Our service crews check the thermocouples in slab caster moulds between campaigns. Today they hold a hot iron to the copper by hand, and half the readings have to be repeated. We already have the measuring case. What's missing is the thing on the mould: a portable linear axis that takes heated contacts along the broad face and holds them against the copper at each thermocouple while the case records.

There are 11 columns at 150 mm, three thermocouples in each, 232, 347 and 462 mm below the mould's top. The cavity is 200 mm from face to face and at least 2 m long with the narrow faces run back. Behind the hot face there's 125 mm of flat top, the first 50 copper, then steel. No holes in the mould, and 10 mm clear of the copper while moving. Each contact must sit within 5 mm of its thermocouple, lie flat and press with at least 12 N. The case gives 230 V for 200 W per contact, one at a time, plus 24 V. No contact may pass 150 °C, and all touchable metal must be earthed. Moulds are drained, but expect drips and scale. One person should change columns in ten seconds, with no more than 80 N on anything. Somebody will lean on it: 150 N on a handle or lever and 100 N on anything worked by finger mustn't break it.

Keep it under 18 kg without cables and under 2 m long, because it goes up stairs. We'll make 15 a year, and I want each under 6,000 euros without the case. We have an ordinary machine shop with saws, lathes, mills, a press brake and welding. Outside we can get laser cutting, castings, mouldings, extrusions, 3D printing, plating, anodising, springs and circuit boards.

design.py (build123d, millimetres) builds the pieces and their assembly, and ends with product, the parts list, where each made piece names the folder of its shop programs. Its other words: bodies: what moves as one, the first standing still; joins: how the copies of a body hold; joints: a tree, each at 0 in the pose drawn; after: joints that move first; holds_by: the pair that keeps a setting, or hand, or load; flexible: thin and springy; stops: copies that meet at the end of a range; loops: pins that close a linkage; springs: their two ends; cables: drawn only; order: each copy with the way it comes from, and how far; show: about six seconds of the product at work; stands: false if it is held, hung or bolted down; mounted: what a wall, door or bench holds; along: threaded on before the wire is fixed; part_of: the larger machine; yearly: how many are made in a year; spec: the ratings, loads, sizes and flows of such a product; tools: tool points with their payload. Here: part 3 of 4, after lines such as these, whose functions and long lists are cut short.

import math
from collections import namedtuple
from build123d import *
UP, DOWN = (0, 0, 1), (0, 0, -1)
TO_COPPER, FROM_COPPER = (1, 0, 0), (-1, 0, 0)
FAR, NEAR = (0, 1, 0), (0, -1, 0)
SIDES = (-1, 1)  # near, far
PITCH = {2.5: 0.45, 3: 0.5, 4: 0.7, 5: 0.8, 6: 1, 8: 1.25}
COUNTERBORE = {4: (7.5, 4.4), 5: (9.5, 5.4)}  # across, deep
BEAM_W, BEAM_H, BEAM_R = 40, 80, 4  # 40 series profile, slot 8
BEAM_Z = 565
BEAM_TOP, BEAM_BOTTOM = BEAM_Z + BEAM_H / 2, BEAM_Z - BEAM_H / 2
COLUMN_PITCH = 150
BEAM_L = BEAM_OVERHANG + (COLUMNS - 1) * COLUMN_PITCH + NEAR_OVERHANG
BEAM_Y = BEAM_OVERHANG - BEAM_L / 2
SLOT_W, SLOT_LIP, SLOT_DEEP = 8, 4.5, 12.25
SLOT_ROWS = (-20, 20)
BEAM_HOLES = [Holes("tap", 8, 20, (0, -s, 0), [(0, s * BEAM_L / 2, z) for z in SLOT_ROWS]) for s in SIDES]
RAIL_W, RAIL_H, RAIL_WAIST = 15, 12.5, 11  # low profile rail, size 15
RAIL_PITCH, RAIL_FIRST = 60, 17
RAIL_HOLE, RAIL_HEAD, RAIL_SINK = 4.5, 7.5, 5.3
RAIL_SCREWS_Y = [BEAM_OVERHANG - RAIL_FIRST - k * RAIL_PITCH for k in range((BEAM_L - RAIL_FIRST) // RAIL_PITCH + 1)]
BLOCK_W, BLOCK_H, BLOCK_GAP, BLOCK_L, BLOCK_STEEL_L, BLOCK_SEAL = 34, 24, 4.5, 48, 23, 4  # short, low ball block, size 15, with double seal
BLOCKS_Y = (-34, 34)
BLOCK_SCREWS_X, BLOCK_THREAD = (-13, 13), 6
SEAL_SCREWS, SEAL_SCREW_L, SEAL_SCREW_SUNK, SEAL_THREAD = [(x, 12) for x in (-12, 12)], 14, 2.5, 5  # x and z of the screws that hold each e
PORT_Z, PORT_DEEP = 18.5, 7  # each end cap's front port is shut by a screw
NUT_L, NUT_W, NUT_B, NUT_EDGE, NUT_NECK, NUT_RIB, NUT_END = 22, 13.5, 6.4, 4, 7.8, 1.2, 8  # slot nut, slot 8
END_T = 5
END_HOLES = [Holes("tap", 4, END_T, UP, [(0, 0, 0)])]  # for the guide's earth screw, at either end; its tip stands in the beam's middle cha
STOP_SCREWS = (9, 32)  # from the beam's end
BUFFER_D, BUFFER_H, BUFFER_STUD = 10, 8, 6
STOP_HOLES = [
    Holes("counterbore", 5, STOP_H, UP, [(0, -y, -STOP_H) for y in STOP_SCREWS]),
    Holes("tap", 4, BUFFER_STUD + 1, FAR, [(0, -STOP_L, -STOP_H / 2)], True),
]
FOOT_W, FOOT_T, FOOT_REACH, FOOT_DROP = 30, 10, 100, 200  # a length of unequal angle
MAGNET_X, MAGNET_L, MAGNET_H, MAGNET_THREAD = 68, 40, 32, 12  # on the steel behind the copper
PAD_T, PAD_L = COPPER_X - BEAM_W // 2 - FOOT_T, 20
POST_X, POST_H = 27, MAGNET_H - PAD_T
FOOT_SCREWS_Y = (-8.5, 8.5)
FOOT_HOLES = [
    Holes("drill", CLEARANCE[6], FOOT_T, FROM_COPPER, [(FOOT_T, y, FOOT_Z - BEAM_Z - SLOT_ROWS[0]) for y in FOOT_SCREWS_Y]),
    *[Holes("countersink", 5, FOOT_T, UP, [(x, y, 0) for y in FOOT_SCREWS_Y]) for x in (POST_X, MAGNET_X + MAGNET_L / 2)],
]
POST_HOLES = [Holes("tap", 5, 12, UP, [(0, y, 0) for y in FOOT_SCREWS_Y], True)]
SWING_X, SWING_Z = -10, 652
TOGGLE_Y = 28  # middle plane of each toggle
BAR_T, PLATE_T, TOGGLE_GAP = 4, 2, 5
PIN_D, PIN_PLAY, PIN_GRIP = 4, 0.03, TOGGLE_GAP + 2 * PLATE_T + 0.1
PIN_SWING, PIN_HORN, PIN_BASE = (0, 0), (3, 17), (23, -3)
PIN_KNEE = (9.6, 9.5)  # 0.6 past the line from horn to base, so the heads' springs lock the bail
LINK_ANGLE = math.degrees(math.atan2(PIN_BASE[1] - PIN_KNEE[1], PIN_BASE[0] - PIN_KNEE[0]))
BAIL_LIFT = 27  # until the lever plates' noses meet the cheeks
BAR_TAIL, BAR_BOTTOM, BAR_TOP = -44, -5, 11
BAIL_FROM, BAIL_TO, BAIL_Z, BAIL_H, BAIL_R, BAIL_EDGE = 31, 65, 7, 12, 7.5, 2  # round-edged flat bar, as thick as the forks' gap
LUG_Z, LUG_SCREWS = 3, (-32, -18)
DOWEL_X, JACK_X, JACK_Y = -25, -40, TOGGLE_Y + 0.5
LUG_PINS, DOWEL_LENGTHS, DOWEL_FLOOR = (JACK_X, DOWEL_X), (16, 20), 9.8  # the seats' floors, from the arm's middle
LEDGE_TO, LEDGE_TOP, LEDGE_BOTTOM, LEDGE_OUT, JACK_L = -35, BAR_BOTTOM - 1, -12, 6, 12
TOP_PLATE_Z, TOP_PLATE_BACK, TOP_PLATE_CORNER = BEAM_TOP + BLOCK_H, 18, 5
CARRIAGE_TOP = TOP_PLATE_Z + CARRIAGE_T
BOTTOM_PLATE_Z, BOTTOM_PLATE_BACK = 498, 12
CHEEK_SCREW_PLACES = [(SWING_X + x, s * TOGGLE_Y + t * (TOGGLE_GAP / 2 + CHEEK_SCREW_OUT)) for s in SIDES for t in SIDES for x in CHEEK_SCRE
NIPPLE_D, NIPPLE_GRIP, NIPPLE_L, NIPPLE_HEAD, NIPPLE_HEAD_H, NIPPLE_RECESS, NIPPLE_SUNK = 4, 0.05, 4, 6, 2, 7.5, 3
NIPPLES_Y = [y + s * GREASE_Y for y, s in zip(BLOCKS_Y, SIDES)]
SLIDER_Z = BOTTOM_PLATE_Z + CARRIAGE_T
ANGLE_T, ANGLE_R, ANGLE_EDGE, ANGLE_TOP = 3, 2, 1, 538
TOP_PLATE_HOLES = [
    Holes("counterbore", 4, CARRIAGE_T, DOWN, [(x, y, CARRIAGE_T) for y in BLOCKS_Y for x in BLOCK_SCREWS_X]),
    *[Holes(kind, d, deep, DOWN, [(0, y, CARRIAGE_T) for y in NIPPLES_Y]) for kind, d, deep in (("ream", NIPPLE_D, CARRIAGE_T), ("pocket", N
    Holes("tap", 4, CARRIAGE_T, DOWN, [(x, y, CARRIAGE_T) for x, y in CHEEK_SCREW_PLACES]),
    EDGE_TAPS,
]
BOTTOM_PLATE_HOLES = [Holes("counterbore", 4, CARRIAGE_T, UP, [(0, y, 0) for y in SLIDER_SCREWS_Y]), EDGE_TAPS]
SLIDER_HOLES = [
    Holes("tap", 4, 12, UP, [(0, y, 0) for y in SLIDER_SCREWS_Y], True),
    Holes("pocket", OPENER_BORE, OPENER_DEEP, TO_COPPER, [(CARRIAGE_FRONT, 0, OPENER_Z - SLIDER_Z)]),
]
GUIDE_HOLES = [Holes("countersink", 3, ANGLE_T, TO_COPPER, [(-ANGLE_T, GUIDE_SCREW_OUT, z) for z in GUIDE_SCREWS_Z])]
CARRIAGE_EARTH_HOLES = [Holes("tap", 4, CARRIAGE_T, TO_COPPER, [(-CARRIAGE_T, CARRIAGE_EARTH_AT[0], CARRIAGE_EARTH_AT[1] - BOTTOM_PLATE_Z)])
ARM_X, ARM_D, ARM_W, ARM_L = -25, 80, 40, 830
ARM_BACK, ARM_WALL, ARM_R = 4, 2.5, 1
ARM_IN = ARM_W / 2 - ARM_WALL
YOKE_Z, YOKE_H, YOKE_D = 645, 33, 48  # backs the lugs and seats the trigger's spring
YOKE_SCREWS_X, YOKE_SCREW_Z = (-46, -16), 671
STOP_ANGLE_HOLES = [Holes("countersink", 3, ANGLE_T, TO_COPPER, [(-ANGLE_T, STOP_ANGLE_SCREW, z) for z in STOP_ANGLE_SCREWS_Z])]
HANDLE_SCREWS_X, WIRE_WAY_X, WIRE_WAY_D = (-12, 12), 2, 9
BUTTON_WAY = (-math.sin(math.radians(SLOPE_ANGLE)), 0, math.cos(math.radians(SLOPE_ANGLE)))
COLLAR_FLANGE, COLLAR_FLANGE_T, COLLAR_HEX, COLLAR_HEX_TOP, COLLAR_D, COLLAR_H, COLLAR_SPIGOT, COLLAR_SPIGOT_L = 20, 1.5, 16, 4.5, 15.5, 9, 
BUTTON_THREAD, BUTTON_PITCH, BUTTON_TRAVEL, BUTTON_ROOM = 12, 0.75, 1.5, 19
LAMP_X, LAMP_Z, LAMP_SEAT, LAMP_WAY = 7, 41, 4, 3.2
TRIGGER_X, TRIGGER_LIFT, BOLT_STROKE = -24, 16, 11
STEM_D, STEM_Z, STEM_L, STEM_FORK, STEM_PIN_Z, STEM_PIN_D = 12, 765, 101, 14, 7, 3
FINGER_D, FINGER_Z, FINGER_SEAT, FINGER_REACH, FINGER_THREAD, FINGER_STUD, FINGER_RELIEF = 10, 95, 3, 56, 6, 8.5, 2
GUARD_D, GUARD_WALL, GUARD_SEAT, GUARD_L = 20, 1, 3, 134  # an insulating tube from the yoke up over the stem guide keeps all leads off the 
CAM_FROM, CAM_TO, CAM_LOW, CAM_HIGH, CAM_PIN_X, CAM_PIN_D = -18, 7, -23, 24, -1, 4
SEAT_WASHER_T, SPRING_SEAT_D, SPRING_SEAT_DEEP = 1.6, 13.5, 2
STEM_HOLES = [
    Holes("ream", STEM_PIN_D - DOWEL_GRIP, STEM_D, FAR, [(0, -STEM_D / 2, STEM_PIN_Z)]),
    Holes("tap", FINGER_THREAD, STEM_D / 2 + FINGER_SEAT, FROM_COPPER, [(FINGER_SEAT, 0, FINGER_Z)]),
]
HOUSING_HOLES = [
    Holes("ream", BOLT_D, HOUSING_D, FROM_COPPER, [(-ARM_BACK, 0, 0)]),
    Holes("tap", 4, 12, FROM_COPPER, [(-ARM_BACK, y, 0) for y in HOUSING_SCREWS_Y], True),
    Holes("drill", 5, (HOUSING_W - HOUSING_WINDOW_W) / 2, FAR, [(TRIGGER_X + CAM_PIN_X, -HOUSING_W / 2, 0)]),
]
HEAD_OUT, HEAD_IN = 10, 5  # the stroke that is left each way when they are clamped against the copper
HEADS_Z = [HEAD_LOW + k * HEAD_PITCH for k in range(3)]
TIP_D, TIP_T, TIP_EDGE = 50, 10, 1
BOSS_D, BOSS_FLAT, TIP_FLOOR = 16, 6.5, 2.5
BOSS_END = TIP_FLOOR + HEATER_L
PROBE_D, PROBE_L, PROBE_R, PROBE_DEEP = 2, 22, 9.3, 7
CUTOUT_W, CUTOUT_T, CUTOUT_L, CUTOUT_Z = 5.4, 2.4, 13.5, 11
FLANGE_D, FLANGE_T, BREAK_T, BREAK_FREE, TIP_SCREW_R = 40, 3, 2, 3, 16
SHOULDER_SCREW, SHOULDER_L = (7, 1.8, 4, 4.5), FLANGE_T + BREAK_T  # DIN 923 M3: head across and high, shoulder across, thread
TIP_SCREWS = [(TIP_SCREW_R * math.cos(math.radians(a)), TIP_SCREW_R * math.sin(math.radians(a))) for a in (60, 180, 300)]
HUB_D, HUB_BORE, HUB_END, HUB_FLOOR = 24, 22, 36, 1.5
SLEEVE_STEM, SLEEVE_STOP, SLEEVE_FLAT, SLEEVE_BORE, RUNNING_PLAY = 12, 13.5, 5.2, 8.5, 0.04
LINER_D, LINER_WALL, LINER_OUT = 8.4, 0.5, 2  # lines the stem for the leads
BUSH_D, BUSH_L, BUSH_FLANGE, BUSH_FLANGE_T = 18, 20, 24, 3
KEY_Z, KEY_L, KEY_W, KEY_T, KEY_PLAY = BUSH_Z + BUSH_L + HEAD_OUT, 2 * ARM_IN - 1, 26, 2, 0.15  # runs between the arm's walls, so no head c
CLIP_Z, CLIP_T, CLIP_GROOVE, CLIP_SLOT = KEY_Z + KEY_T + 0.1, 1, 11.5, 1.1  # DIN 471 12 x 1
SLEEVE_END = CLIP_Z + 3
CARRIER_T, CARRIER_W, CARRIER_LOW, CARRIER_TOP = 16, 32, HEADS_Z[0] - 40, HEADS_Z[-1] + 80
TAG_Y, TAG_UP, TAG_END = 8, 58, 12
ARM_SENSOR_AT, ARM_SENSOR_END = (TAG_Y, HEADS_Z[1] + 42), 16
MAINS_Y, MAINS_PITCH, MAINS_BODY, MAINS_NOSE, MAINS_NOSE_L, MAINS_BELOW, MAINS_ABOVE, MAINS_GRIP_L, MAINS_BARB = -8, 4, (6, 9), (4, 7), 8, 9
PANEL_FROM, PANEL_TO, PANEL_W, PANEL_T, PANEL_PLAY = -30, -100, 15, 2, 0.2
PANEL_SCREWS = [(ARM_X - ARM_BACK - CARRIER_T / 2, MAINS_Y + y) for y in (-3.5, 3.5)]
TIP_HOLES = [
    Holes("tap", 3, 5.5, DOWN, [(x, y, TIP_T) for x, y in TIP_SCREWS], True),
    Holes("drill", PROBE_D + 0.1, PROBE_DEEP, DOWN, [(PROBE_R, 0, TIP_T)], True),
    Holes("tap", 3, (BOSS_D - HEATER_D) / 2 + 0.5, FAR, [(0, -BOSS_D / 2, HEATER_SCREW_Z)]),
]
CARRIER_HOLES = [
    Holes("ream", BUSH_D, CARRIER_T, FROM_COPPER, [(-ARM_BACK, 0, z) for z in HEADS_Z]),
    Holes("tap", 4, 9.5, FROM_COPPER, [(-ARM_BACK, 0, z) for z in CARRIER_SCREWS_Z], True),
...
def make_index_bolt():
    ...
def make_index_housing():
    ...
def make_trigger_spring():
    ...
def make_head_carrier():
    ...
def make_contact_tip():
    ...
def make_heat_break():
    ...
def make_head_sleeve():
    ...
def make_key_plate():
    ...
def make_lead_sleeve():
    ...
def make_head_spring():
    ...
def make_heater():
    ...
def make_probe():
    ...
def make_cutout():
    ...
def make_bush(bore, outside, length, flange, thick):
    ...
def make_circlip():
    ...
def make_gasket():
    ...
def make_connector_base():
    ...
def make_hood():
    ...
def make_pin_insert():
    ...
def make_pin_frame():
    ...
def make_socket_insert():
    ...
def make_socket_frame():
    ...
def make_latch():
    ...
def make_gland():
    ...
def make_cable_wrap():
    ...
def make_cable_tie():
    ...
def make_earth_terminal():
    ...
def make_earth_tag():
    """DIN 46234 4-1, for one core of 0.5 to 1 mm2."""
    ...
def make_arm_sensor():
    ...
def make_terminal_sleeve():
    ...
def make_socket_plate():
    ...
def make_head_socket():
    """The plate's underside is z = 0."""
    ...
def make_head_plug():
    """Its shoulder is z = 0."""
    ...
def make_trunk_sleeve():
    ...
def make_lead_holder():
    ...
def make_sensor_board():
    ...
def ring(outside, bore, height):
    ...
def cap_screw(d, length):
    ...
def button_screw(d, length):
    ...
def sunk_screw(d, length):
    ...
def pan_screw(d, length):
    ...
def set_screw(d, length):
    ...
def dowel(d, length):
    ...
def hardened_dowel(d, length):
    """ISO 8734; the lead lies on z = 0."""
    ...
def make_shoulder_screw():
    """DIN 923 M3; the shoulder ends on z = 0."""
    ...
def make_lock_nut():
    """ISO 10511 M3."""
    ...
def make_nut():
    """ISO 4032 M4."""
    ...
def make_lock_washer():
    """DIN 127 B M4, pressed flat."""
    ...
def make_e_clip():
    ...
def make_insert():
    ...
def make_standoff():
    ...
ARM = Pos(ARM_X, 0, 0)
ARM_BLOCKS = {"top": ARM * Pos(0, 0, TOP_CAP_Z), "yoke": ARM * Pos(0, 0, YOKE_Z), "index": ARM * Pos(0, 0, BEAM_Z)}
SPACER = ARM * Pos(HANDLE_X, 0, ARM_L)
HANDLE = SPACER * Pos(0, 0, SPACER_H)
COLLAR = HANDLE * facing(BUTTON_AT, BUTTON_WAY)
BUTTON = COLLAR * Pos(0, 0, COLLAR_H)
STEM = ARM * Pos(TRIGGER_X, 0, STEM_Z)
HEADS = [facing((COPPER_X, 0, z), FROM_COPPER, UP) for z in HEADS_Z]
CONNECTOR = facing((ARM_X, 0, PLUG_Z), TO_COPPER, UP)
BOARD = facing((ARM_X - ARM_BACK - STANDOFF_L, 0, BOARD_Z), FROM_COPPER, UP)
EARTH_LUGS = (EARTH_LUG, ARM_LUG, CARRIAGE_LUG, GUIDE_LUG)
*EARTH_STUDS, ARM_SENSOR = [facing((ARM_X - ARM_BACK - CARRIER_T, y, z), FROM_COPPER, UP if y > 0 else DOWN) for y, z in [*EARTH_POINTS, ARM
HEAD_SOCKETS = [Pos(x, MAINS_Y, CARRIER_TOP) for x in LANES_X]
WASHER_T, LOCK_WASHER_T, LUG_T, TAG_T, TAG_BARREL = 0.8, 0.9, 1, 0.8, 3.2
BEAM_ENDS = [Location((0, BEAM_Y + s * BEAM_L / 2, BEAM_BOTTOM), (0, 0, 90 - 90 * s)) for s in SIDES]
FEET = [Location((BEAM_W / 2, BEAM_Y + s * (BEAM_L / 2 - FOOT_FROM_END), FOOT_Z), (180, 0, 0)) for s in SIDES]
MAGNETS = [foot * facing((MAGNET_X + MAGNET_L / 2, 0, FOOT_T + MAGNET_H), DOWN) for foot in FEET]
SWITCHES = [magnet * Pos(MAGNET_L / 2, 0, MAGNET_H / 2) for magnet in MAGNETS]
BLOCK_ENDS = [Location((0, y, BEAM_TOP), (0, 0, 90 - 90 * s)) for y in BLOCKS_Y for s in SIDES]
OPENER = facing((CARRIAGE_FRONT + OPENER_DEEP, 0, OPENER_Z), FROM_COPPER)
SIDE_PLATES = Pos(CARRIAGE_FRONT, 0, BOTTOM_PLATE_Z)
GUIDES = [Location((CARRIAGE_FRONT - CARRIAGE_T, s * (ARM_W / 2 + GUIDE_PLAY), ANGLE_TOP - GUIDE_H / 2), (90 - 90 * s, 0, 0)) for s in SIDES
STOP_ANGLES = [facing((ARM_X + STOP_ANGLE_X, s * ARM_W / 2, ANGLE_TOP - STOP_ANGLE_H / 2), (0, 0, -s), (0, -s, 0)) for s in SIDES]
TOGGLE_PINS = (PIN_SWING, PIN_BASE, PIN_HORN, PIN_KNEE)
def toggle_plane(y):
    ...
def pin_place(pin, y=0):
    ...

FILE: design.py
def heads_of(place, row):
    """Where the screws of a row of holes bear."""
    sunk = COUNTERBORE[row.size][1] if row.kind == "counterbore" else 0
    return [place * facing(mouth, tuple(-v for v in row.way)) * Pos(0, 0, -sunk) for mouth in row.places]


def spot(place, x=0, y=0, z=0):
    return tuple(round(v, 2) for v in (place * Pos(x, y, z)).position)


# ================================================================ wiring inside the arm
# Three cables trail to the measuring case through the 10B connector: power (7 x 0.75 mm2), signal, and a green type K pair. Supply rails:
#   L1, L2, L3  230 V, 0.87 A each, one at a time, from one phase through the case's 30 mA breaker, contactor, 2 A fuses and three solid-state relays:
#               power cable, the head's socket and plug, one 200 W heater each
#   N1, N2, N3  230 V, 0.87 A: each heater, its plug and socket, power cable
#   PE          power cable, the inserts' leading earth contact (and so hood, gland and base), its own screw on the head carrier; from the carrier one
#               screw, tag and core to each heater's sheath; a second earth wire on the arm's top; the seats of the carrier's, caps' and lid's
#               screws are masked in anodising, so all of the arm is bonded; a lead from the arm's top to the carriage; a third earth wire
#               from the case to the guide's far end, where the seats of the feet's screws are masked too
#   +24 V       35 mA, from the case's supply: signal cable, sensor board; its regulator gives 5 V to three thermocouple amplifiers
# Back through the signal cable go three head temperatures at 5 mV/K, the start button and the stop loop. The loop runs through the
# three cut-outs in series, lights the ready lamp and holds the case's contactor in; the case's stop button lies in the same loop.
# The green pair takes the thermocouple on the head carrier straight to the case's limiter, which stops the heating when the arm passes 60 C.
# Mains and earth cores are 0.75 mm2 in PTFE, and every lead in the arm is insulated for 300 V. The board is lacquered after its test.
CORE_D_MAINS, CORE_D_SENSOR, CORE_D_HANDLE, CORE_D_LOOM, CORE_D_PAIR = 1.8, 1, 0.7, 4, 2
MAINS_CORES = [(-MAINS_PITCH / 2, "brown PTFE"), (MAINS_PITCH / 2, "blue PTFE")]  # place in the plug, colour
EARTH_CORE = "green PTFE"
RISER_X, PAIR_Y, HANDLE_LEADS_Y = LANES_X[0], 11.2, 12.8
PAST_GUARD = (GUARD_D / 2 + ARM_IN) / 2  # the leads pass between the guard tube and the walls
TRAIL = [(163, -2, 756), (189, -15, 735), (205, -39, 712), (206, -72, 690), (190, -113, 665), (165, -157, 640), (140, -196, 620), (121, -235, 600), (127, -269, 575), (175, -305, 545),
         (260, -285, 528), (330, -195, 525), (353, -110, 525), (377, -70, 525), (440, 26, 525), (553, 143, 525), (602, 222, 525), (603, 290, 525), (602, 305, 525), (601, 320, 525), (601, 455, 525)]
TRAIL_TIES = (5, 13, 15, 18)
HANGING = 7
EARTH_TRAIL = [(-60, -24, 852), (-22, -21, 841), (17, -22, 820), (61, -28, 780), (101, -52, 725), (121, -110, 650), (112, -185, 610), (109, -242, 582), (100, -293, 573), (125, -335, 550)]
EARTH_WIRE = (4.5, "#c9cf1e plastic")
CARRIAGE_LEAD_AT = (-60, -48, 700)  # the slack bend between arm and carriage
GUIDE_TRAIL = [(140, 225, 525), (300, 225, 525)]


def lead(d, finish, *points):
    return {"d": d, "finish": finish, "through": [list(point) for point in points]}


def along_socket(pin, poles):
    """How far a pin, counted from 0, lies from its socket's middle."""
    return (pin - (poles - 1) / 2) * POLE_PITCH


def out_of_head(k, x, y, lane_y, *start):
    """From inside head k, through its stem, and round a slack bend into its lane."""
    body, head = f"head {k + 1}", HEADS[k]
    return [*[(body, spot(head, *p), FROM_COPPER) for p in start], (body, spot(head, x, y, HUB_END - HUB_FLOOR), FROM_COPPER), (body, spot(head, x, y, SLEEVE_END + LINER_OUT), FROM_COPPER),
            ("arm", (LANES_X[k], lane_y, HEADS_Z[k] + 32), UP)]


def head_leads(k):
    lane, body = LANES_X[k], f"head {k + 1}"
    leads = [lead(CORE_D_MAINS, finish, *out_of_head(k, x, y, MAINS_Y + pole, (x, y, BOSS_END)), ("arm", spot(HEAD_SOCKETS[k], 0, pole, -MAINS_BELOW - MAINS_GRIP_L), UP))
             for (x, y), (pole, finish) in zip(((-0.3, -2.4), (-2.4, -0.3)), MAINS_CORES)]
    tag = spot(EARTH_STUDS[k], TAG_END, 0, TAG_BARREL / 2)
    leads.append(lead(CORE_D_MAINS, EARTH_CORE, *[(body, spot(HEADS[k], -0.3, -0.3, z), FROM_COPPER) for z in (BOSS_END, SLEEVE_END + LINER_OUT)],
                      ("arm", (LANES_X[-1] - 2, -2.5, HEADS_Z[k] + 14), UP), ("arm", ((LANES_X[-1] + tag[0]) / 2, -4, HEADS_Z[k] + 29), TO_COPPER), ("arm", tag, UP)))
    probe_end, cutout_end, cutout_y = TIP_T - PROBE_DEEP + PROBE_L, CUTOUT_Z + CUTOUT_L, BOSS_FLAT + CUTOUT_T / 2
    sensors = [((PROBE_R, y, probe_end), (2.8, y), finish) for y, finish in ((-0.5, "green PTFE"), (0.5, "white PTFE"))] + [((x, cutout_y, cutout_end), (x, 2.8), "red PTFE") for x in (-1, 1)]
    for pin, (start, (x, y), finish) in enumerate(sensors):
        lane_y, socket = 1 + 2 * pin, spot(BOARD, BOARD_HEAD_SOCKETS[k][0] + along_socket(pin, HEAD_POLES[k]), BOARD_HEAD_SOCKETS[k][1], BOARD_T + SOCKET_H)
        leads.append(lead(CORE_D_SENSOR, finish, *out_of_head(k, x, y, lane_y, start, (*start[:2], start[2] + 0.5)), ("arm", (lane, lane_y, CARRIER_TOP + 17), UP), ("arm", socket, TO_COPPER)))
    return leads


def to_connector(x, y, start, end):
    """Up the riser at x and y from that height, and round the guard tube to a place on the pin insert."""
    return [("arm", (x, y, start), UP), ("arm", (x, y, TRUNK_TO), UP), ("arm", (ARM_X + TRIGGER_X, math.copysign(PAST_GUARD, y), end[2]), TO_COPPER), ("arm", end, TO_COPPER)]


def contact(column, row):
    return spot(CONNECTOR, (column - 2.5) * CONTACT_PITCH, row * CONTACT_ROW)

def trunk_leads():
    cores = [(socket, *core) for socket in HEAD_SOCKETS for core in MAINS_CORES]
    round_earth = [place.position for place in PolarLocations(CORE_D_MAINS + 0.1, len(cores), 210)]
    leads = [lead(CORE_D_MAINS, finish, ("arm", spot(socket, 0, pole, MAINS_ABOVE), UP), *to_connector(RISER_X + at.X, TRUNK_Y + at.Y, TRUNK_FROM, contact(k, 1)))
             for k, ((socket, pole, finish), at) in enumerate(zip(cores, round_earth))]
    tag = spot(EARTH_STUDS[-1], TAG_END, 0, TAG_BARREL / 2)
    leads.append(lead(CORE_D_MAINS, EARTH_CORE, ("arm", tag, UP), ("arm", (tag[0] - 3, tag[1], CARRIER_TOP + 8), UP),
                      *to_connector(RISER_X, TRUNK_Y, TRUNK_FROM, spot(CONNECTOR, -CLAMP_X, 0, PIN_CLAMP_Z))))
    leads.append(lead(CORE_D_LOOM, "grey plastic", ("arm", spot(BOARD, *BOARD_MAIN_SOCKET, BOARD_T + SOCKET_H), FROM_COPPER), *to_connector(RISER_X, LOOM_Y, BEAM_Z - 30, contact(2, -1))))
    sensor = spot(ARM_SENSOR, ARM_SENSOR_END, 0, TAG_BARREL / 2)
    leads.append(lead(CORE_D_PAIR, "green plastic", ("arm", sensor, UP), ("arm", ((sensor[0] + RISER_X) / 2, PAIR_Y, (sensor[2] + HOLDERS_Z[0]) / 2), FROM_COPPER),
                      *to_connector(RISER_X, PAIR_Y, HOLDERS_Z[0], contact(4, 0))))
    ends = [[("arm", spot(HANDLE, WIRE_WAY_X + 1, y, 17), UP), ("arm", spot(BUTTON, y, 0, -23), BUTTON_WAY)] for y in (-2.5, 2.5)]
    ends += [[("arm", spot(HANDLE, WIRE_WAY_X + 2.5, y, 16), UP), ("arm", spot(HANDLE, LAMP_X, y, 27), UP), ("arm", spot(HANDLE, LAMP_X, y, LAMP_Z - 4), UP)] for y in (-1.1, 1.1)]
    for pin, end in enumerate(ends):
        x, y = end[0][1][:2]
        leads.append(lead(CORE_D_HANDLE, "black plastic", ("arm", spot(BOARD, BOARD_HANDLE_SOCKET[0], BOARD_HANDLE_SOCKET[1] + along_socket(pin, HANDLE_POLES), BOARD_T + SOCKET_H), FROM_COPPER),
                          *[("arm", (RISER_X, HANDLE_LEADS_Y + CORE_D_HANDLE * pin, z), UP) for z in (BEAM_Z - 30, TRUNK_TO + 35)], ("arm", (x, y, TOP_CAP_Z - 10), UP), *end))
    return leads


def trail_place(k):
    """A place on the trailing cables: z along them, x level and across them."""
    way = (Vector(TRAIL[min(k + 1, len(TRAIL) - 1)]) - Vector(TRAIL[k - 1] if k else spot(CONNECTOR, z=NECK_TOP + GLAND_H + WRAP_L))).normalized()
    return Location(Plane(TRAIL[k], x_dir=Vector(UP).cross(way), z_dir=way))


def trailing(d, finish, across, up):
    """From the socket insert, out through the gland and over the mould's top toward the measuring case."""
    inside = [("arm", spot(CONNECTOR, up, -across, z), TO_COPPER) for z in (BODY_END, NECK_TOP + GLAND_H + WRAP_L)]
    return lead(d, finish, *inside, *[("arm" if k < HANGING else "carriage", spot(trail_place(k), across, up), tuple(Plane(trail_place(k)).z_dir)) for k in range(len(TRAIL))])


def plug_earth():
    """The power cable's earth core leaves its sheath in the hood for the socket insert's frame."""
    return lead(CORE_D_MAINS, EARTH_CORE, ("arm", spot(CONNECTOR, -CLAMP_X, 0, BODY_END), TO_COPPER), ("arm", spot(CONNECTOR, -CLAMP_X / 2, 2, BODY_END + 13), UP),
                *[("arm", spot(CONNECTOR, 0, CABLE_D / 2, z), TO_COPPER) for z in (HOOD_TOP + 5, NECK_TOP + GLAND_H)])


def all_cables():
    earth, from_arm, to_carriage, from_guide = [[spot(lug, x, 0, WASHER_T + 2.8) for x in (14, 19)] for lug in EARTH_LUGS]
    ways = [tuple((Vector(b) - Vector(a)).normalized()) for a, b in zip([earth[1]] + EARTH_TRAIL, EARTH_TRAIL[1:] + EARTH_TRAIL[-1:])]
    return [*[one for k in range(len(HEADS)) for one in head_leads(k)], *trunk_leads(),
            *[trailing(CABLE_D, "light grey plastic", s * CABLE_D / 2, 0) for s in SIDES], plug_earth(), trailing(GREEN_D, "green plastic", 0, GREEN_UP),
            lead(*EARTH_WIRE, *[("arm", p, UP) for p in earth], *[("arm" if k < HANGING else "carriage", p, way) for k, (p, way) in enumerate(zip(EARTH_TRAIL, ways))]),
            lead(*EARTH_WIRE, *[("arm", p, DOWN) for p in from_arm], *[("carriage", p, DOWN) for p in [CARRIAGE_LEAD_AT, *to_carriage[::-1]]]),
            lead(*EARTH_WIRE, *[("guide", p, TO_COPPER) for p in from_guide + GUIDE_TRAIL])]


if __name__ == "__main__":
    nut4, nut5, nut6, plug = make_slot_nut(4), make_slot_nut(5), make_slot_nut(6), make_rail_plug()
    m4x8, m4x10, m4x16, m4x20 = cap_screw(4, 8), cap_screw(4, 10), cap_screw(4, 16), cap_screw(4, 20)
    m5x20, m5x60, m6x20 = cap_screw(5, 20), cap_screw(5, 60), cap_screw(6, 20)
    button3x6, button3x8, button4x10, button4x12, button8 = button_screw(3, 6), button_screw(3, 8), button_screw(4, 10), button_screw(4, 12), button_screw(8, 20)
    sunk3x8, sunk3x10, sunk4x12, sunk5x20 = sunk_screw(3, 8), sunk_screw(3, 10), sunk_screw(4, 12), sunk_screw(5, 20)
    pan25, pan3x6, pan3x8 = pan_screw(2.5, SEAL_SCREW_L), pan_screw(3, 6), pan_screw(3, 8)
    end_plate, stop_block, buffer = make_end_plate(), make_stop_block(), make_buffer()
    foot, post, pad, magnet, magnet_lever = make_foot(), make_foot_post(), make_foot_pad(), make_magnet(), make_magnet_lever()
    ball_block, block_end, nipple = make_ball_block(), make_block_end(), make_grease_nipple()
    guide, stop_angle, right_cheek, left_cheek = make_guide_angle(), make_stop_angle(), make_right_cheek(), make_left_cheek()
    bar, link, lever_plate, toggle_bush, toggle_pin, e_clip = make_toggle_bar(), make_link(), make_lever_plate(), make_wrapped_bush_bush(), make_toggle_pin(), make_e_clip()
    (adapter_dowel, lug_dowel), jack_screw, jack_nut = [hardened_dowel(PIN_D, length) for length in DOWEL_LENGTHS], set_screw(4, JACK_L), make_nut()
    tip, heat_break, sleeve, head_spring, circlip = make_contact_tip(), make_heat_break(), make_head_sleeve(), make_head_spring(), make_circlip()
    heater, probe, cutout, grub = make_heater(), make_probe(), make_cutout(), set_screw(3, 3)
    head_bush = make_bush(SLEEVE_STEM, BUSH_D, BUSH_L, BUSH_FLANGE, BUSH_FLANGE_T)
    latch, standoff, insert, tie, pin_frame, socket_frame = make_latch(), make_standoff(), make_insert(), make_cable_tie(), make_pin_frame(), make_socket_frame()
    key_plate, lead_sleeve, lead_holder, tip_screw = make_key_plate(), make_lead_sleeve(), make_lead_holder(), make_shoulder_screw()
    earth_tag, head_socket, head_plug = make_earth_tag(), make_head_socket(), make_head_plug()
    earth_terminal, terminal_sleeve, m4x12 = make_earth_terminal(), make_terminal_sleeve(), cap_screw(4, 12)
    washer4, lock_washer, lock_nut = ring(9, 4.3, WASHER_T), make_lock_washer(), make_lock_nut()
    toggle_out = TOGGLE_Y + TOGGLE_GAP / 2 + PLATE_T
    pins = [facing(pin_place(pin, s * toggle_out), (0, s, 0), DOWN) for pin in TOGGLE_PINS for s in SIDES]
    angle_screws = [head for place in STOP_ANGLES for head in heads_of(place, STOP_ANGLE_HOLES[0])]
    # each bush's joint lies off the load's line
    eyes = [toggle_plane(s * TOGGLE_Y + BAR_T / 2) * Location(pin, LINK_ANGLE) for pair in ((PIN_SWING, PIN_HORN), (PIN_KNEE, PIN_BASE)) for s in SIDES for pin in pair]

    assembly = Compound(children=[
        Pos(0, BEAM_Y, BEAM_Z) * make_beam(),  # Beam-1
        Pos(0, BEAM_Y, BEAM_TOP) * make_rail(),  # Rail-1
        *[facing((0, y, BEAM_TOP - SLOT_LIP), UP, NEAR) * nut4 for y in RAIL_SCREWS_Y],  # Rail nut
        *[Pos(0, y, BEAM_TOP + RAIL_H - RAIL_SINK) * m4x16 for y in RAIL_SCREWS_Y],  # Rail screw
        *[Pos(0, y, BEAM_TOP + RAIL_H) * plug for y in RAIL_SCREWS_Y],  # Rail plug
        *[end * facing((0, END_T, BEAM_H / 2), NEAR) * end_plate for end in BEAM_ENDS],  # End plate
        *[end * facing((0, END_T, BEAM_H / 2 + z), FAR) * button8 for end in BEAM_ENDS for z in SLOT_ROWS],  # End screw
        *[end * stop_block for end in BEAM_ENDS],  # Stop block
        *[end * facing((0, -y, SLOT_LIP), DOWN, NEAR) * nut5 for end in BEAM_ENDS for y in STOP_SCREWS],  # Stop nut
        *[place * m5x20 for end in BEAM_ENDS for place in heads_of(end, STOP_HOLES[0])],  # Stop screw
        *[place * buffer for end in BEAM_ENDS for place in heads_of(end, STOP_HOLES[1])],  # Buffer
        *[place * foot for place in FEET],  # Foot
        *[place * facing((-SLOT_LIP, y, z), TO_COPPER, (0, y, 0)) * nut6 for place in FEET for _, y, z in FOOT_HOLES[0].places],  # Foot nut
        *[head * m6x20 for place in FEET for head in heads_of(place, FOOT_HOLES[0])],  # Foot screw
        *[place * Pos(POST_X, 0, FOOT_T) * post for place in FEET],  # Foot post
        *[head * sunk5x20 for place in FEET for head in heads_of(place, FOOT_HOLES[1])],  # Post screw
        *[place * seat * pad for seat in (Pos(POST_X, 0, FOOT_T + POST_H), facing((FOOT_T, 0, FOOT_DROP - PAD_L / 2), TO_COPPER, UP)) for place in FEET],  # Foot pad
        *[place * magnet for place in MAGNETS],  # Magnet
        *[place * magnet_lever for place in SWITCHES],  # Magnet lever
        *[head * sunk5x20 for place in FEET for head in heads_of(place, FOOT_HOLES[2])],  # Magnet screw

        *[Pos(0, y, BEAM_TOP) * ball_block for y in BLOCKS_Y],  # Ball block
        *[place * block_end for place in BLOCK_ENDS],  # Block end
        *[place * facing((x, BLOCK_L / 2 - SEAL_SCREW_SUNK, z), FAR) * pan25 for place in BLOCK_ENDS for x, z in SEAL_SCREWS],  # Seal screw
        *[place * facing((0, BLOCK_L / 2, PORT_Z), FAR) * button3x6 for place in BLOCK_ENDS],  # Port screw
        Pos(0, 0, TOP_PLATE_Z) * make_top_plate(),  # Top plate-1
        *[place * m4x10 for place in heads_of(Pos(0, 0, TOP_PLATE_Z), TOP_PLATE_HOLES[0])],  # Top plate screw
        *[Pos(0, y, CARRIAGE_TOP - NIPPLE_SUNK) * nipple for y in NIPPLES_Y],  # Grease nipple
        SIDE_PLATES * make_near_side_plate(),  # Near side plate-1
        SIDE_PLATES * make_far_side_plate(),  # Far side plate-1
        *[place * m4x16 for s in SIDES for place in heads_of(SIDE_PLATES, side_plate_holes(s)[0])],  # Side screw
        Pos(0, 0, BOTTOM_PLATE_Z) * make_bottom_plate(),  # Bottom plate-1
        Pos(0, 0, SLIDER_Z) * make_slider(),  # Slider-1
        *[place * m4x16 for place in heads_of(Pos(0, 0, BOTTOM_PLATE_Z), BOTTOM_PLATE_HOLES[0])],  # Slider screw
        OPENER * make_opening_spring(),  # Opening spring-1
        *[place * guide for place in GUIDES],  # Guide angle
        *[head * sunk3x10 for place in GUIDES for head in heads_of(place, GUIDE_HOLES[0])],  # Guide screw
        *[toggle_plane(s * TOGGLE_Y - TOGGLE_GAP / 2) * right_cheek for s in SIDES],  # Right cheek
        *[toggle_plane(s * TOGGLE_Y + TOGGLE_GAP / 2) * left_cheek for s in SIDES],  # Left cheek
        *[Pos(x, y, CARRIAGE_TOP + PLATE_T) * m4x8 for x, y in CHEEK_SCREW_PLACES],  # Cheek screw
        *[place * toggle_pin for place in pins],  # Toggle pin
        *[place * Pos(0, 0, -PIN_GRIP - 0.6) * e_clip for place in pins],  # Pin clip
        *[toggle_plane(s * TOGGLE_Y) * Location(PIN_KNEE, LINK_ANGLE) * link for s in SIDES],  # Link
        *[place * toggle_bush for place in eyes],  # Toggle bush
        *[toggle_plane(s * TOGGLE_Y + t * (TOGGLE_GAP + PLATE_T) / 2) * lever_plate for s in SIDES for t in SIDES],  # Lever plate
        Pos(SWING_X, 0, SWING_Z + BAIL_Z) * make_bail(),  # Bail-1

        ARM * make_channel(),  # Channel-1
        ARM * make_lid(),  # Lid-1
        heads_of(ARM, LID_HOLES[0])[0] * cap_screw(3, 8),  # Upper lid screw-1
        heads_of(ARM, LID_HOLES[1])[0] * sunk3x8,  # Lower lid screw-1
        ARM_BLOCKS["top"] * make_top_cap(),  # Top cap-1
        heads_of(ARM, CHANNEL_SIDE_HOLES[0])[1] * m4x10,  # Cap screw-1
        ARM * make_bottom_cap(),  # Bottom cap-1
        *[place * sunk3x10 for place in heads_of(ARM, BOTTOM_SCREW_HOLES)],  # Bottom screw
        ARM_BLOCKS["yoke"] * make_yoke(),  # Yoke-1
        *[ARM * facing((x, s * ARM_W / 2, YOKE_SCREW_Z), (0, s, 0)) * button3x8 for s in SIDES for x in YOKE_SCREWS_X],  # Yoke screw
        ARM_BLOCKS["yoke"] * facing((0, ARM_IN, 0), NEAR) * make_yoke_shim(),  # Yoke shim-1
        *[place * button4x12 for place in heads_of(ARM, BACK_SCREW_HOLES)],  # Back screw
        toggle_plane(-ARM_W / 2) * make_near_adapter(),  # Near adapter-1
        toggle_plane(ARM_W / 2) * make_far_adapter(),  # Far adapter-1
        *[toggle_plane(s * TOGGLE_Y) * bar for s in SIDES],  # Toggle bar
        *[facing(pin_place((DOWEL_X, LUG_Z), s * DOWEL_FLOOR), (0, s, 0)) * lug_dowel for s in SIDES],  # Lug dowel
        *[facing(pin_place((JACK_X, LUG_Z), s * DOWEL_FLOOR), (0, s, 0)) * adapter_dowel for s in SIDES],  # Adapter dowel
        *[facing(pin_place((JACK_X, BAR_BOTTOM - JACK_L), s * JACK_Y), DOWN) * jack_screw for s in SIDES],  # Jack screw
        *[facing(pin_place((JACK_X, LEDGE_BOTTOM), s * JACK_Y), DOWN) * jack_nut for s in SIDES],  # Jack nut
        *[facing(pin_place((LUG_SCREWS[0], LUG_Z), s * (TOGGLE_Y + BAR_T / 2)), (0, s, 0)) * m4x20 for s in SIDES],  # Lug screw
        *[facing(pin_place((LUG_SCREWS[1], LUG_Z), s * (TOGGLE_Y + BAR_T / 2)), (0, s, 0)) * m4x8 for s in SIDES],  # Adapter screw
        *[place * stop_angle for place in STOP_ANGLES],  # Stop angle
        *[head * sunk3x10 for head in angle_screws],  # Angle screw
        *[head * facing((0, 0, -ANGLE_T - ARM_WALL), DOWN) * lock_nut for head in angle_screws],  # Angle nut

        SPACER * make_spacer(),  # Spacer-1
        HANDLE * make_handle(),  # Handle-1
        *[HANDLE * facing((x, 0, 0), DOWN) * insert for x in HANDLE_SCREWS_X],  # Handle insert
        *[place * m5x60 for place in heads_of(ARM_BLOCKS["top"], TOP_CAP_HOLES[2])],  # Handle screw
        COLLAR * make_button_collar(),  # Button collar-1
        BUTTON * make_button_body(),  # Button body-1
        BUTTON * make_button(),  # Start button-1
        HANDLE * Pos(LAMP_X, 0, LAMP_Z) * make_lamp(),  # Ready lamp-1

        ARM_BLOCKS["top"] * Pos(TRIGGER_X, 0, 0) * make_stem_guide(),  # Stem guide-1
        ARM_BLOCKS["yoke"] * Pos(TRIGGER_X, 0, YOKE_H - GUARD_SEAT) * make_guard_tube(),  # Guard tube-1
        STEM * make_trigger_stem(),  # Trigger stem-1
        STEM * facing((FINGER_SEAT, 0, FINGER_Z), TO_COPPER) * make_finger_bar(),  # Finger bar-1
        STEM * facing((0, -5, STEM_PIN_Z), FAR) * dowel(STEM_PIN_D, 10),  # Stem pin-1
        ARM_BLOCKS["index"] * facing((TRIGGER_X, 0, 0), NEAR) * make_pull_bar(),  # Pull bar-1
        ARM_BLOCKS["index"] * Pos(TRIGGER_X, 0, CAM_HIGH) * ring(16, 8.4, SEAT_WASHER_T),  # Seat washer-1
        ARM_BLOCKS["index"] * Pos(TRIGGER_X, 0, CAM_HIGH + SEAT_WASHER_T) * make_trigger_spring(),  # Trigger spring-1
        ARM_BLOCKS["index"] * make_index_housing(),  # Index housing-1
        *[place * sunk4x12 for place in heads_of(ARM, HOUSING_SCREW_HOLES)],  # Housing screw
        ARM_BLOCKS["index"] * make_index_bolt(),  # Index bolt-1
        ARM_BLOCKS["index"] * facing((TRIGGER_X + CAM_PIN_X, -4, 0), FAR) * dowel(CAM_PIN_D, 8),  # Cam pin-1

        ARM * make_head_carrier(),  # Head carrier-1
        *[place * sunk4x12 for place in heads_of(ARM, CARRIER_SCREW_HOLES)],  # Carrier screw
        *[place * head_bush for place in heads_of(ARM, CARRIER_HOLES[0])],  # Head bush
        *[head * tip for head in HEADS],  # Contact tip
        *[head * Pos(0, 0, TIP_FLOOR) * heater for head in HEADS],  # Heater
        *[place * grub for head in HEADS for place in heads_of(head, TIP_HOLES[2])],  # Heater screw
        *[head * Pos(PROBE_R, 0, TIP_T - PROBE_DEEP) * probe for head in HEADS],  # Thermocouple
        *[head * Pos(0, BOSS_FLAT, CUTOUT_Z) * cutout for head in HEADS],  # Thermal cutout
        *[head * Pos(0, 0, TIP_T + (BREAK_T - BREAK_FREE) / 2) * heat_break for head in HEADS],  # Heat break
        *[head * sleeve for head in HEADS],  # Head sleeve
        *[head * Pos(0, 0, HUB_END - HUB_FLOOR) * lead_sleeve for head in HEADS],  # Lead sleeve
        *[head * Pos(x, y, TIP_T) * tip_screw for head in HEADS for x, y in TIP_SCREWS],  # Tip screw
        *[head * Pos(0, 0, HUB_END) * head_spring for head in HEADS],  # Head spring
        *[head * Pos(0, 0, KEY_Z) * key_plate for head in HEADS],  # Key plate
        *[head * Pos(0, 0, CLIP_Z) * circlip for head in HEADS],  # Head circlip

        *[BOARD * Pos(x, y, -STANDOFF_L) * standoff for x, y in BOARD_SCREWS],  # Standoff
        *[place * sunk3x8 for place in heads_of(ARM, STANDOFF_SCREW_HOLES)],  # Standoff screw
        BOARD * make_sensor_board(),  # Sensor board-1
        *[BOARD * Pos(x, y, BOARD_T) * pan3x6 for x, y in BOARD_SCREWS],  # Board screw
        Pos(0, 0, CARRIER_TOP) * make_socket_plate(),  # Socket plate-1
        *[Pos(x, y, CARRIER_TOP + PANEL_T) * pan3x8 for x, y in PANEL_SCREWS],  # Socket plate screw
        *[place * head_socket for place in HEAD_SOCKETS],  # Head socket
        *[place * Pos(0, 0, -MAINS_BELOW) * head_plug for place in HEAD_SOCKETS],  # Head plug
        Pos(RISER_X, TRUNK_Y, TRUNK_FROM) * make_trunk_sleeve(),  # Trunk sleeve-1
        *[Pos(0, 0, z) * lead_holder for z in HOLDERS_Z],  # Lead holder
        *[place * earth_tag for place in EARTH_STUDS],  # Earth tag
        *[place * Pos(0, 0, TAG_T + LOCK_WASHER_T) * m4x10 for place in EARTH_STUDS],  # Earth stud
        ARM_SENSOR * make_arm_sensor(),  # Arm thermocouple-1
        ARM_SENSOR * Pos(0, 0, TAG_T) * m4x8,  # Sensor screw-1
        *[place * lock_washer for place in [*[stud * Pos(0, 0, TAG_T) for stud in EARTH_STUDS], *[lug * Pos(0, 0, WASHER_T + LUG_T) for lug in EARTH_LUGS]]],  # Lock washer
        *[lug * washer4 for lug in EARTH_LUGS],  # Earth washer
        *[lug * Pos(0, 0, WASHER_T) * earth_terminal for lug in EARTH_LUGS],  # Earth terminal
        *[lug * Pos(0, 0, WASHER_T) * terminal_sleeve for lug in EARTH_LUGS],  # Earth terminal sleeve
        *[lug * Pos(0, 0, WASHER_T + LUG_T + LOCK_WASHER_T) * m4x12 for lug in EARTH_LUGS],  # Earth screw

        CONNECTOR * make_gasket(),  # Connector gasket-1
        CONNECTOR * make_connector_base(),  # Connector base-1
        *[CONNECTOR * Pos(x, y, GASKET_T + BASE_FLANGE_T) * button4x10 for x, y in BASE_SCREWS],  # Connector screw
        CONNECTOR * make_pin_insert(),  # Pin insert-1
        *[CONNECTOR * Rot(0, 0, a) * pin_frame for a in (180, 0)],  # Pin earth frame
        CONNECTOR * make_socket_insert(),  # Socket insert-1
        *[CONNECTOR * Rot(0, 0, a) * socket_frame for a in (180, 0)],  # Socket earth frame
        *[CONNECTOR * facing((x, y, z), way) * pan3x8 for z, way in ((MALE_SHELF + EAR_T, UP), (FEMALE_SHELF - EAR_T, DOWN)) for x, y in INSERT_SCREWS],  # Insert screw
        CONNECTOR * make_hood(),  # Hood-1
        *[CONNECTOR * Rot(0, 0, a) * latch for a in (0, 180)],  # Latch
        CONNECTOR * Pos(0, 0, NECK_TOP) * make_gland(),  # Gland-1
        CONNECTOR * Pos(0, 0, NECK_TOP + GLAND_H) * make_cable_wrap(),  # Cable wrap-1
        *[trail_place(k) * tie for k in TRAIL_TIES],  # Cable tie
    ])


# ================================================================ product
def made(folder, material, finish, *tables, threads=()):
    tapped = [thread(row.size, place, [p + row.depth * w for p, w in zip(place, row.way)]) for table in tables for row in table if row.kind == "tap" for place in row.places]
    return {"folder": folder, "material": material, "finish": finish, **({"threads": tapped + list(threads)} if tapped or threads else {})}

def thread(d, start, end, male=False, pitch=None):
    return {"male": male, "d": d, "pitch": pitch or PITCH[d], "from": list(start), "to": list(end)}


def unit(name, material, finish, grams, *threads):
    return {"bought": name, "material": material, "finish": finish, "grams": grams, **({"threads": list(threads)} if threads else {})}


def standard(name):
    return {"bought": name, "finish": "stainless steel"}


def slot_nut(d):
    return unit(f"T-slot nut for profile, slot 8, M{d}, drop-in with ball, steel", "mild steel", "zinc steel", 14, thread(d, (0, 0, NUT_RIB), (0, 0, -NUT_B)))


def each(name, *numbers):
    """Copies by their numbers; one number n means the first n."""
    return [f"{name}-{k}" for k in (range(1, numbers[0] + 1) if len(numbers) == 1 else numbers)]


def put(copies, way=None, travel=30, **more):
    return {"put": [copies] if isinstance(copies, str) else copies, **({"from": list(way), "travel": travel} if way else {}), **more}


def both_sides(name, a_side=1, travel=30, first=1):
    """The near copies from the near side, then the far ones from the far side."""
    return [put([f"{name}-{first + k * a_side + n}" for n in range(a_side)], way, travel) for k, way in enumerate((NEAR, FAR))]


def rail_steps(name):
    """Most go in at once; for the others the ball blocks are run aside."""
    last = [f"{name}-{n}" for n in COVERED]
    return [put([one for one in each(name, RAIL_COUNT) if one not in last], UP), put(last, UP, aside={one: [0, -4 * RAIL_PITCH, 0] for one in RUNNERS})]


def earth_steps(n, way):
    """An earth terminal with its washers and screw; the first four lock washers are the earth studs'."""
    return [put(f"Earth washer-{n}", way), put([f"Earth terminal-{n}", f"Earth terminal sleeve-{n}"], way), put(f"Lock washer-{n + 4}", way), put(f"Earth screw-{n}", way)]


def bushed(name, n, first):
    """A bar or link with its two bushes pressed in."""
    return {"group": f"{name} {n}", "steps": [put(f"{name}-{n}"), put(each("Toggle bush", first, first + 1), NEAR, 10)]}


def test_column(column, seconds):
    """Unclamp, slide to that column, let the bolt drop in, clamp the heads to the copper and start the test."""
    def heads(stroke):
        return {f"head {n}": stroke for n in HEAD_NUMBERS}
    return [{"move": {"bail": BAIL_LIFT, "trigger": TRIGGER_LIFT, "start": 0, **heads(-HEAD_OUT)}, "seconds": 0.6}, {"move": {"travel": -column * COLUMN_PITCH}, "seconds": seconds},
            {"move": {"trigger": 0}, "seconds": 0.2}, {"move": {"bail": 0, **heads(0)}, "seconds": 0.6}, {"move": {"start": BUTTON_TRAVEL}, "seconds": 0.2}, {"light": True, "seconds": 0.5}]


def head_steps(n):
    return [{"group": f"head {n}", "steps": [
        put(f"Contact tip-{n}"), put(f"Heater-{n}", FROM_COPPER), put(f"Heater screw-{n}", NEAR, 25), put(f"Thermocouple-{n}", FROM_COPPER), put(f"Thermal cutout-{n}", FROM_COPPER),
        put(f"Heat break-{n}", FROM_COPPER), put(f"Head sleeve-{n}", FROM_COPPER), put(each("Tip screw", 3 * n - 2, 3 * n - 1, 3 * n), FROM_COPPER, 85),
        put(f"Lead sleeve-{n}", FROM_COPPER, 60), put(f"Head spring-{n}", FROM_COPPER, 60)]},
        put(f"@head {n}", TO_COPPER, 45), put(f"Key plate-{n}", FROM_COPPER, 60), put(f"Head circlip-{n}", FROM_COPPER, 60)]


ALUMINIUM, PROFILE, PLATE, SHEET, BAR, ACETAL = "aluminium 6061-T6", "aluminium 6063-T6", "structural steel S355", "stainless steel 304", "stainless steel 303", "acetal (POM)"
TOUGH, BLACK = "alloy steel 42CrMo4", "blackened steel"  # bought quenched and tempered
BRIGHT, MATT, ZINC, STEEL, CAST_GREY = "aluminium", "matt grey anodised aluminium", "zinc steel", "stainless steel", "#9a9c9b paint"
DARK = "#2b2b2d anodised aluminium"
GUIDE = f"low profile rail 15 x 12.5, {BEAM_L} long, with two short ball blocks of 5.35 kN, double seals"
MAGNET = "switchable permanent magnet 40 x 30 x 32, 450 N, with lever, detent at on and off"
PINS, SOCKETS = (f"connector insert size 10B, 18 {kind} and leading earth, 500 V 16 A" for kind in ("pins", "sockets"))
PUSH_BUTTON = "plastic panel push button 12 mm, momentary, raised, 2 A"
BULKHEAD = "bulkhead connector housing size 10B with two locking levers"
EARTH_TERMINAL = "crimp ring terminal M4, yellow, 4-6 mm2"
RAIL_COUNT = len(RAIL_SCREWS_Y)
HEAD_NUMBERS = (1, 2, 3)
COVERED = [n for n, y in enumerate(RAIL_SCREWS_Y, 1) if any(abs(y - block) < BLOCK_L / 2 + PORT_DEEP for block in BLOCKS_Y) and abs(y) > RAIL_HEAD]  # the rail screws under the ball blocks
RUNNERS = [*each("Ball block", 2), *each("Block end", 4), *each("Seal screw", 8), *each("Port screw", 4)]
MAGNET_NAMES = ("near magnet", "far magnet")
PIN_INSERT, SOCKET_INSERT = ([f"{kind} insert-1", *each(f"{kind} earth frame", 2)] for kind in ("Pin", "Socket"))
LID_SCREWS = ["Upper lid screw-1", "Lower lid screw-1"]
LATCHES_OPEN = {"Latch-1": [0, 0, 16], "Latch-2": [0, 0, -16]}  # they swing open on their pegs

product = {
    "name": "Mould thermocouple checker",
    "yearly": 15,
    "pieces": {
        "Beam": made("beam", PROFILE, BRIGHT, BEAM_HOLES),
        "Rail": unit(GUIDE, "bearing steel", "ground steel", round(1.23 * BEAM_L)),
        "Ball block": unit(GUIDE, "bearing steel", "ground steel", 80, *[thread(4, (x, 0, BLOCK_H), (x, 0, BLOCK_H - BLOCK_THREAD)) for x in BLOCK_SCREWS_X],
                           *[thread(2.5, (x, s * BLOCK_STEEL_L / 2, z), (x, s * (BLOCK_STEEL_L / 2 - SEAL_THREAD), z)) for s in SIDES for x, z in SEAL_SCREWS]),
        "Seal screw": unit(GUIDE, "mild steel", BLACK, 0.7, thread(2.5, (0, 0, 0), (0, 0, -SEAL_SCREW_L), True)),
        "Block end": unit(GUIDE, ACETAL, "black plastic", 7, thread(3, (0, BLOCK_L / 2, PORT_Z), (0, BLOCK_L / 2 - PORT_DEEP, PORT_Z))),
        "Port screw": unit(GUIDE, SHEET, STEEL, 0.5, thread(3, (0, 0, 0), (0, 0, -6), True)),
        "Rail nut": slot_nut(4),
        "Rail screw": standard("ISO4762 M4x16"),
        "Rail plug": unit("rail hole plug C4, 7.5 mm", "acetal (POM)", "white plastic", 0.1),
        "End plate": made("end_plate", "aluminium 5052-H32", BRIGHT, END_HOLES),
        "End screw": standard("ISO7380 M8x20"),
        "Stop block": made("stop_block", ALUMINIUM, BRIGHT, STOP_HOLES),
        "Stop nut": slot_nut(5),
        "Stop screw": standard("ISO4762 M5x20"),
        "Buffer": unit("stop buffer 10 x 8, one stud M4 x 6", "rubber", "black rubber", 2, thread(4, (0, 0, 0), (0, 0, -BUFFER_STUD), True)),
        "Foot": made("foot", PROFILE, DARK),
        "Foot nut": slot_nut(6),
        "Foot screw": standard("ISO4762 M6x20"),
        "Foot post": made("foot_post", ALUMINIUM, DARK, POST_HOLES),
        "Post screw": {**standard("ISO10642 M5x20"), "finish": BLACK},
        "Foot pad": made("foot_pad", "rubber NBR", "black rubber"),
        "Magnet": unit(MAGNET, "mild steel", "black paint", 260, *[thread(5, (0, y, MAGNET_H), (0, y, MAGNET_H - MAGNET_THREAD)) for y in FOOT_SCREWS_Y]),
        "Magnet lever": unit(MAGNET, "pa6, glass-filled", "black plastic", 48),
        "Magnet screw": {**standard("ISO10642 M5x20"), "finish": BLACK},

        "Top plate": made("top_plate", ALUMINIUM, BRIGHT, TOP_PLATE_HOLES),
        "Top plate screw": standard("ISO4762 M4x10"),
        "Grease nipple": unit("drive-in funnel grease nipple, shank 4, head 6", "mild steel", ZINC, 0.7),
        "Near side plate": made("near_side_plate", ALUMINIUM, BRIGHT, side_plate_holes(-1), CARRIAGE_EARTH_HOLES),
        "Far side plate": made("far_side_plate", ALUMINIUM, BRIGHT, side_plate_holes(1)),
        "Side screw": standard("ISO4762 M4x16"),
        "Bottom plate": made("bottom_plate", ALUMINIUM, BRIGHT, BOTTOM_PLATE_HOLES),
        "Slider": made("slider", ACETAL, "black plastic", SLIDER_HOLES),
        "Slider screw": standard("ISO4762 M4x16"),
        "Opening spring": made("opening_spring", SHEET, STEEL),
        "Guide angle": made("guide_angle", ALUMINIUM, BRIGHT),
        "Guide screw": standard("ISO10642 M3x10"),
        "Right cheek": made("right_cheek", PLATE, ZINC),
        "Left cheek": made("left_cheek", PLATE, ZINC),
        "Cheek screw": standard("ISO4762 M4x8"),
        "Toggle pin": unit("hinge pin with head and groove, 4 e7, grip 9.1, hardened and ground", "hardened stainless steel 420", "ground steel", 1.3),
        "Toggle bush": unit("wrapped composite bush 4 x 5.5 x 4", "mild steel strip with sintered bronze and PTFE lining", "tin-plated steel", 0.34),
        "Pin clip": standard("DIN6799 3.2"),
        "Link": made("link", PLATE, ZINC),
        "Lever plate": made("lever_plate", PLATE, ZINC),
        "Bail": made("bail", "mild steel S235", ZINC),  # soft enough for its two tight cold bends

        "Channel": made("channel", PROFILE, MATT, CHANNEL_BACK_HOLES, CHANNEL_SIDE_HOLES),
        "Lid": made("lid", PROFILE, MATT),
        "Upper lid screw": standard("ISO4762 M3x8"),
        "Lower lid screw": standard("ISO10642 M3x8"),
        "Top cap": made("top_cap", ALUMINIUM, BRIGHT, TOP_CAP_HOLES),
        "Cap screw": standard("ISO4762 M4x10"),
        "Bottom cap": made("bottom_cap", ALUMINIUM, BRIGHT, BOTTOM_CAP_HOLES),
        "Bottom screw": standard("ISO10642 M3x10"),
        "Yoke": made("yoke", ALUMINIUM, BRIGHT, YOKE_HOLES),
        "Yoke screw": standard("ISO7380 M3x8"),
        "Yoke shim": made("yoke_shim", SHEET, STEEL),
        "Back screw": standard("ISO7380 M4x12"),
        "Near adapter": made("near_adapter", PLATE, ZINC, adapter_holes(1)),
        "Far adapter": made("far_adapter", PLATE, ZINC, adapter_holes(-1)),
        "Toggle bar": made("toggle_bar", PLATE, ZINC),
        "Lug dowel": unit("hardened dowel pin 4 m6 x 20, steel, ISO 8734", "hardened steel, 60 HRC", "ground steel", 1.97),
        "Adapter dowel": unit("hardened dowel pin 4 m6 x 16, steel, ISO 8734", "hardened steel, 60 HRC", "ground steel", 1.58),
        "Jack screw": standard("ISO4026 M4x12"),
        "Jack nut": standard("ISO4032 M4"),
        "Lug screw": standard("ISO4762 M4x20"),
        "Adapter screw": standard("ISO4762 M4x8"),
        "Stop angle": made("stop_angle", ALUMINIUM, BRIGHT),
        "Angle screw": standard("ISO10642 M3x10"),
        "Angle nut": standard("ISO10511 M3"),

        "Spacer": made("spacer", ALUMINIUM, BRIGHT),
        "Handle": made("handle", "PA12", "black plastic"),
        "Handle insert": {"bought": "INSERT M5x10"},
        "Handle screw": standard("ISO4762 M5x60"),
        "Button collar": made("button_collar", "PVC", "black plastic", threads=[thread(BUTTON_THREAD, (0, 0, COLLAR_H), (0, 0, -COLLAR_SPIGOT_L), pitch=BUTTON_PITCH)]),
        "Button body": unit(PUSH_BUTTON, "pa66", "black plastic", 2.5, thread(BUTTON_THREAD, (0, 0, 0), (0, 0, -12), True, BUTTON_PITCH)),
        "Start button": unit(PUSH_BUTTON, "pa66", "green plastic", 0.3),
        "Ready lamp": {"bought": "LED 3", "finish": "dark green plastic"},

        "Stem guide": made("stem_guide", "phosphor bronze", "bronze"),
        "Guard tube": made("guard_tube", "PVC", "light grey plastic"),
        "Trigger stem": made("trigger_stem", BAR, STEEL, STEM_HOLES),
        "Finger bar": made("finger_bar", BAR, STEEL, threads=[thread(FINGER_THREAD, (0, 0, -FINGER_RELIEF), (0, 0, -FINGER_STUD), True)]),
        "Stem pin": standard("ISO2338 3x10"),
        "Pull bar": made("pull_bar", SHEET, STEEL),
        "Seat washer": standard("ISO7089 M8"),
        "Trigger spring": made("trigger_spring", SHEET, STEEL),
        "Index housing": made("index_housing", ACETAL, "white plastic", HOUSING_HOLES),
        "Housing screw": standard("ISO10642 M4x12"),
        "Index bolt": made("index_bolt", TOUGH, BLACK),
        "Cam pin": standard("ISO2338 4x8"),

        "Head carrier": made("head_carrier", ALUMINIUM, BRIGHT, CARRIER_HOLES),
        "Carrier screw": standard("ISO10642 M4x12"),
        "Head bush": unit("flanged sintered bush 12 x 18 x 20, flange 24 x 3", "sintered bronze SINT-A50, oil-soaked", "bronze", 22.6),
        "Contact tip": made("contact_tip", "copper", "nickel", TIP_HOLES),
        "Heater": unit("cartridge heater 10 x 25, 230 V 200 W, with earth lead, leads 0.75 mm2", SHEET, STEEL, 11),
        "Heater screw": standard("ISO4026 M3x3"),
        "Thermocouple": unit("sheathed thermocouple sensor type K, 2 x 22, isolated", SHEET, STEEL, 0.4),
        "Thermal cutout": unit("miniature bimetal thermal cut-out 100 C +-5 K, opens when hot, 2 A", "PPS-GF40", "white plastic", 0.8),
        "Heat break": made("heat_break", "silicone", "grey rubber"),  # soft closed-cell silicone sponge (35 kPa at 25%), squeezed by a third
        "Head sleeve": made("head_sleeve", BAR, STEEL),
        "Lead sleeve": unit("glass-silicone insulating sleeving 7.5 x 0.5, 4 kV, 200 C", "silicone", "white rubber", 0.9),
        "Tip screw": unit("slotted pan head screw with shoulder DIN 923 M3 x 5, stainless A2", SHEET, STEEL, 1.2, thread(3, (0, 0, 0), (0, 0, -SHOULDER_SCREW[3]), True)),
        "Key plate": made("key_plate", SHEET, STEEL),
        "Head spring": made("head_spring", SHEET, STEEL),
        "Head circlip": unit("shaft circlip DIN 471 12 x 1, groove 11.5 x 1.1", "spring steel", "blackened spring steel", 0.5),

        "Standoff": unit("hexagon standoff M3 x 10, female-female, 5.5 across flats, brass", "brass", "brass", 1.8, thread(3, (0, 0, 0), (0, 0, 5)), thread(3, (0, 0, STANDOFF_L), (0, 0, 5))),
        "Standoff screw": standard("ISO10642 M3x8"),
        "Sensor board": made("sensor_board", "FR4", "green plastic"),
        "Board screw": standard("ISO7045 M3x6"),
        "Socket plate": made("socket_plate", SHEET, STEEL),
        "Socket plate screw": standard("ISO7045 M3x8"),
        "Head socket": unit("snap-in panel socket, 2 poles, keyed, shrouded crimp contacts, 300 V 8 A", "pa66", "white plastic", 1.5),
        "Head plug": unit("latching cable plug, 2 poles, keyed, crimp contacts, 300 V 8 A", "pa66", "white plastic", 0.9),
        "Trunk sleeve": {**unit("insulating sleeving 6 x 0.5, 4 kV, 105 C", "pvc", "black plastic", 4), "flexible": True},
        "Lead holder": made("lead_holder", "foam", "dark grey rubber"),
        "Earth tag": unit("crimp ring tag DIN 46234 4-1, M4, 0.5-1 mm2", "copper, tinned", "tin", 0.6),
        "Earth stud": standard("ISO4762 M4x10"),
        "Arm thermocouple": unit("ring lug thermocouple sensor type K, M4, isolated, lead 2 mm", "copper, tinned", "tin", 0.8),
        "Sensor screw": standard("ISO4762 M4x8"),
        "Lock washer": unit("spring lock washer M4, DIN 127 B, 4.1 x 7.6 x 0.9", "zinc steel", ZINC, 0.19),
        "Earth washer": standard("ISO7089 M4"),
        "Earth terminal": unit(EARTH_TERMINAL, "copper, tinned", "tin", 1.5),
        "Earth terminal sleeve": unit(EARTH_TERMINAL, "pvc", "yellow plastic", 0.2),
        "Earth screw": standard("ISO4762 M4x12"),

        "Connector gasket": unit("flange gasket for connector size 10B", "rubber NBR", "black rubber", 5),
        "Connector base": unit(BULKHEAD, "aluminium A380", CAST_GREY, 95, *[thread(3, (x, y, MALE_SHELF), (x, y, MALE_SHELF - 7)) for x, y in INSERT_SCREWS]),
        "Connector screw": standard("ISO7380 M4x10"),  # tightened to 1 N m on the gasket
        "Pin insert": unit(PINS, "PC V0", "light grey plastic", 41),
        "Pin earth frame": unit(PINS, "mild steel", ZINC, 10),
        "Socket insert": unit(SOCKETS, "PC V0", "light grey plastic", 48),
        "Socket earth frame": unit(SOCKETS, "mild steel", ZINC, 10),
        "Insert screw": standard("ISO7045 M3x8"),
        "Hood": unit("connector hood size 10B, top entry M25, four pegs", "aluminium A380", CAST_GREY, 150, thread(GLAND_D, (0, 0, NECK_TOP), (0, 0, NECK_TOP - 10), pitch=1.5),
                     *[thread(3, (x, y, FEMALE_SHELF), (x, y, FEMALE_SHELF + 7)) for x, y in INSERT_SCREWS]),
        "Latch": unit(BULKHEAD, "PC", "#a9abaa plastic", 20),
        "Gland": unit("brass cable gland M25 x 1.5, insert for three cables, IP68", "brass", "nickel", 73, thread(GLAND_D, (0, 0, 0), (0, 0, -GLAND_THREAD), True, 1.5)),
        "Cable wrap": unit("heat-shrink sleeve 24/8, lined with glue", "rubber", "black rubber", 3),
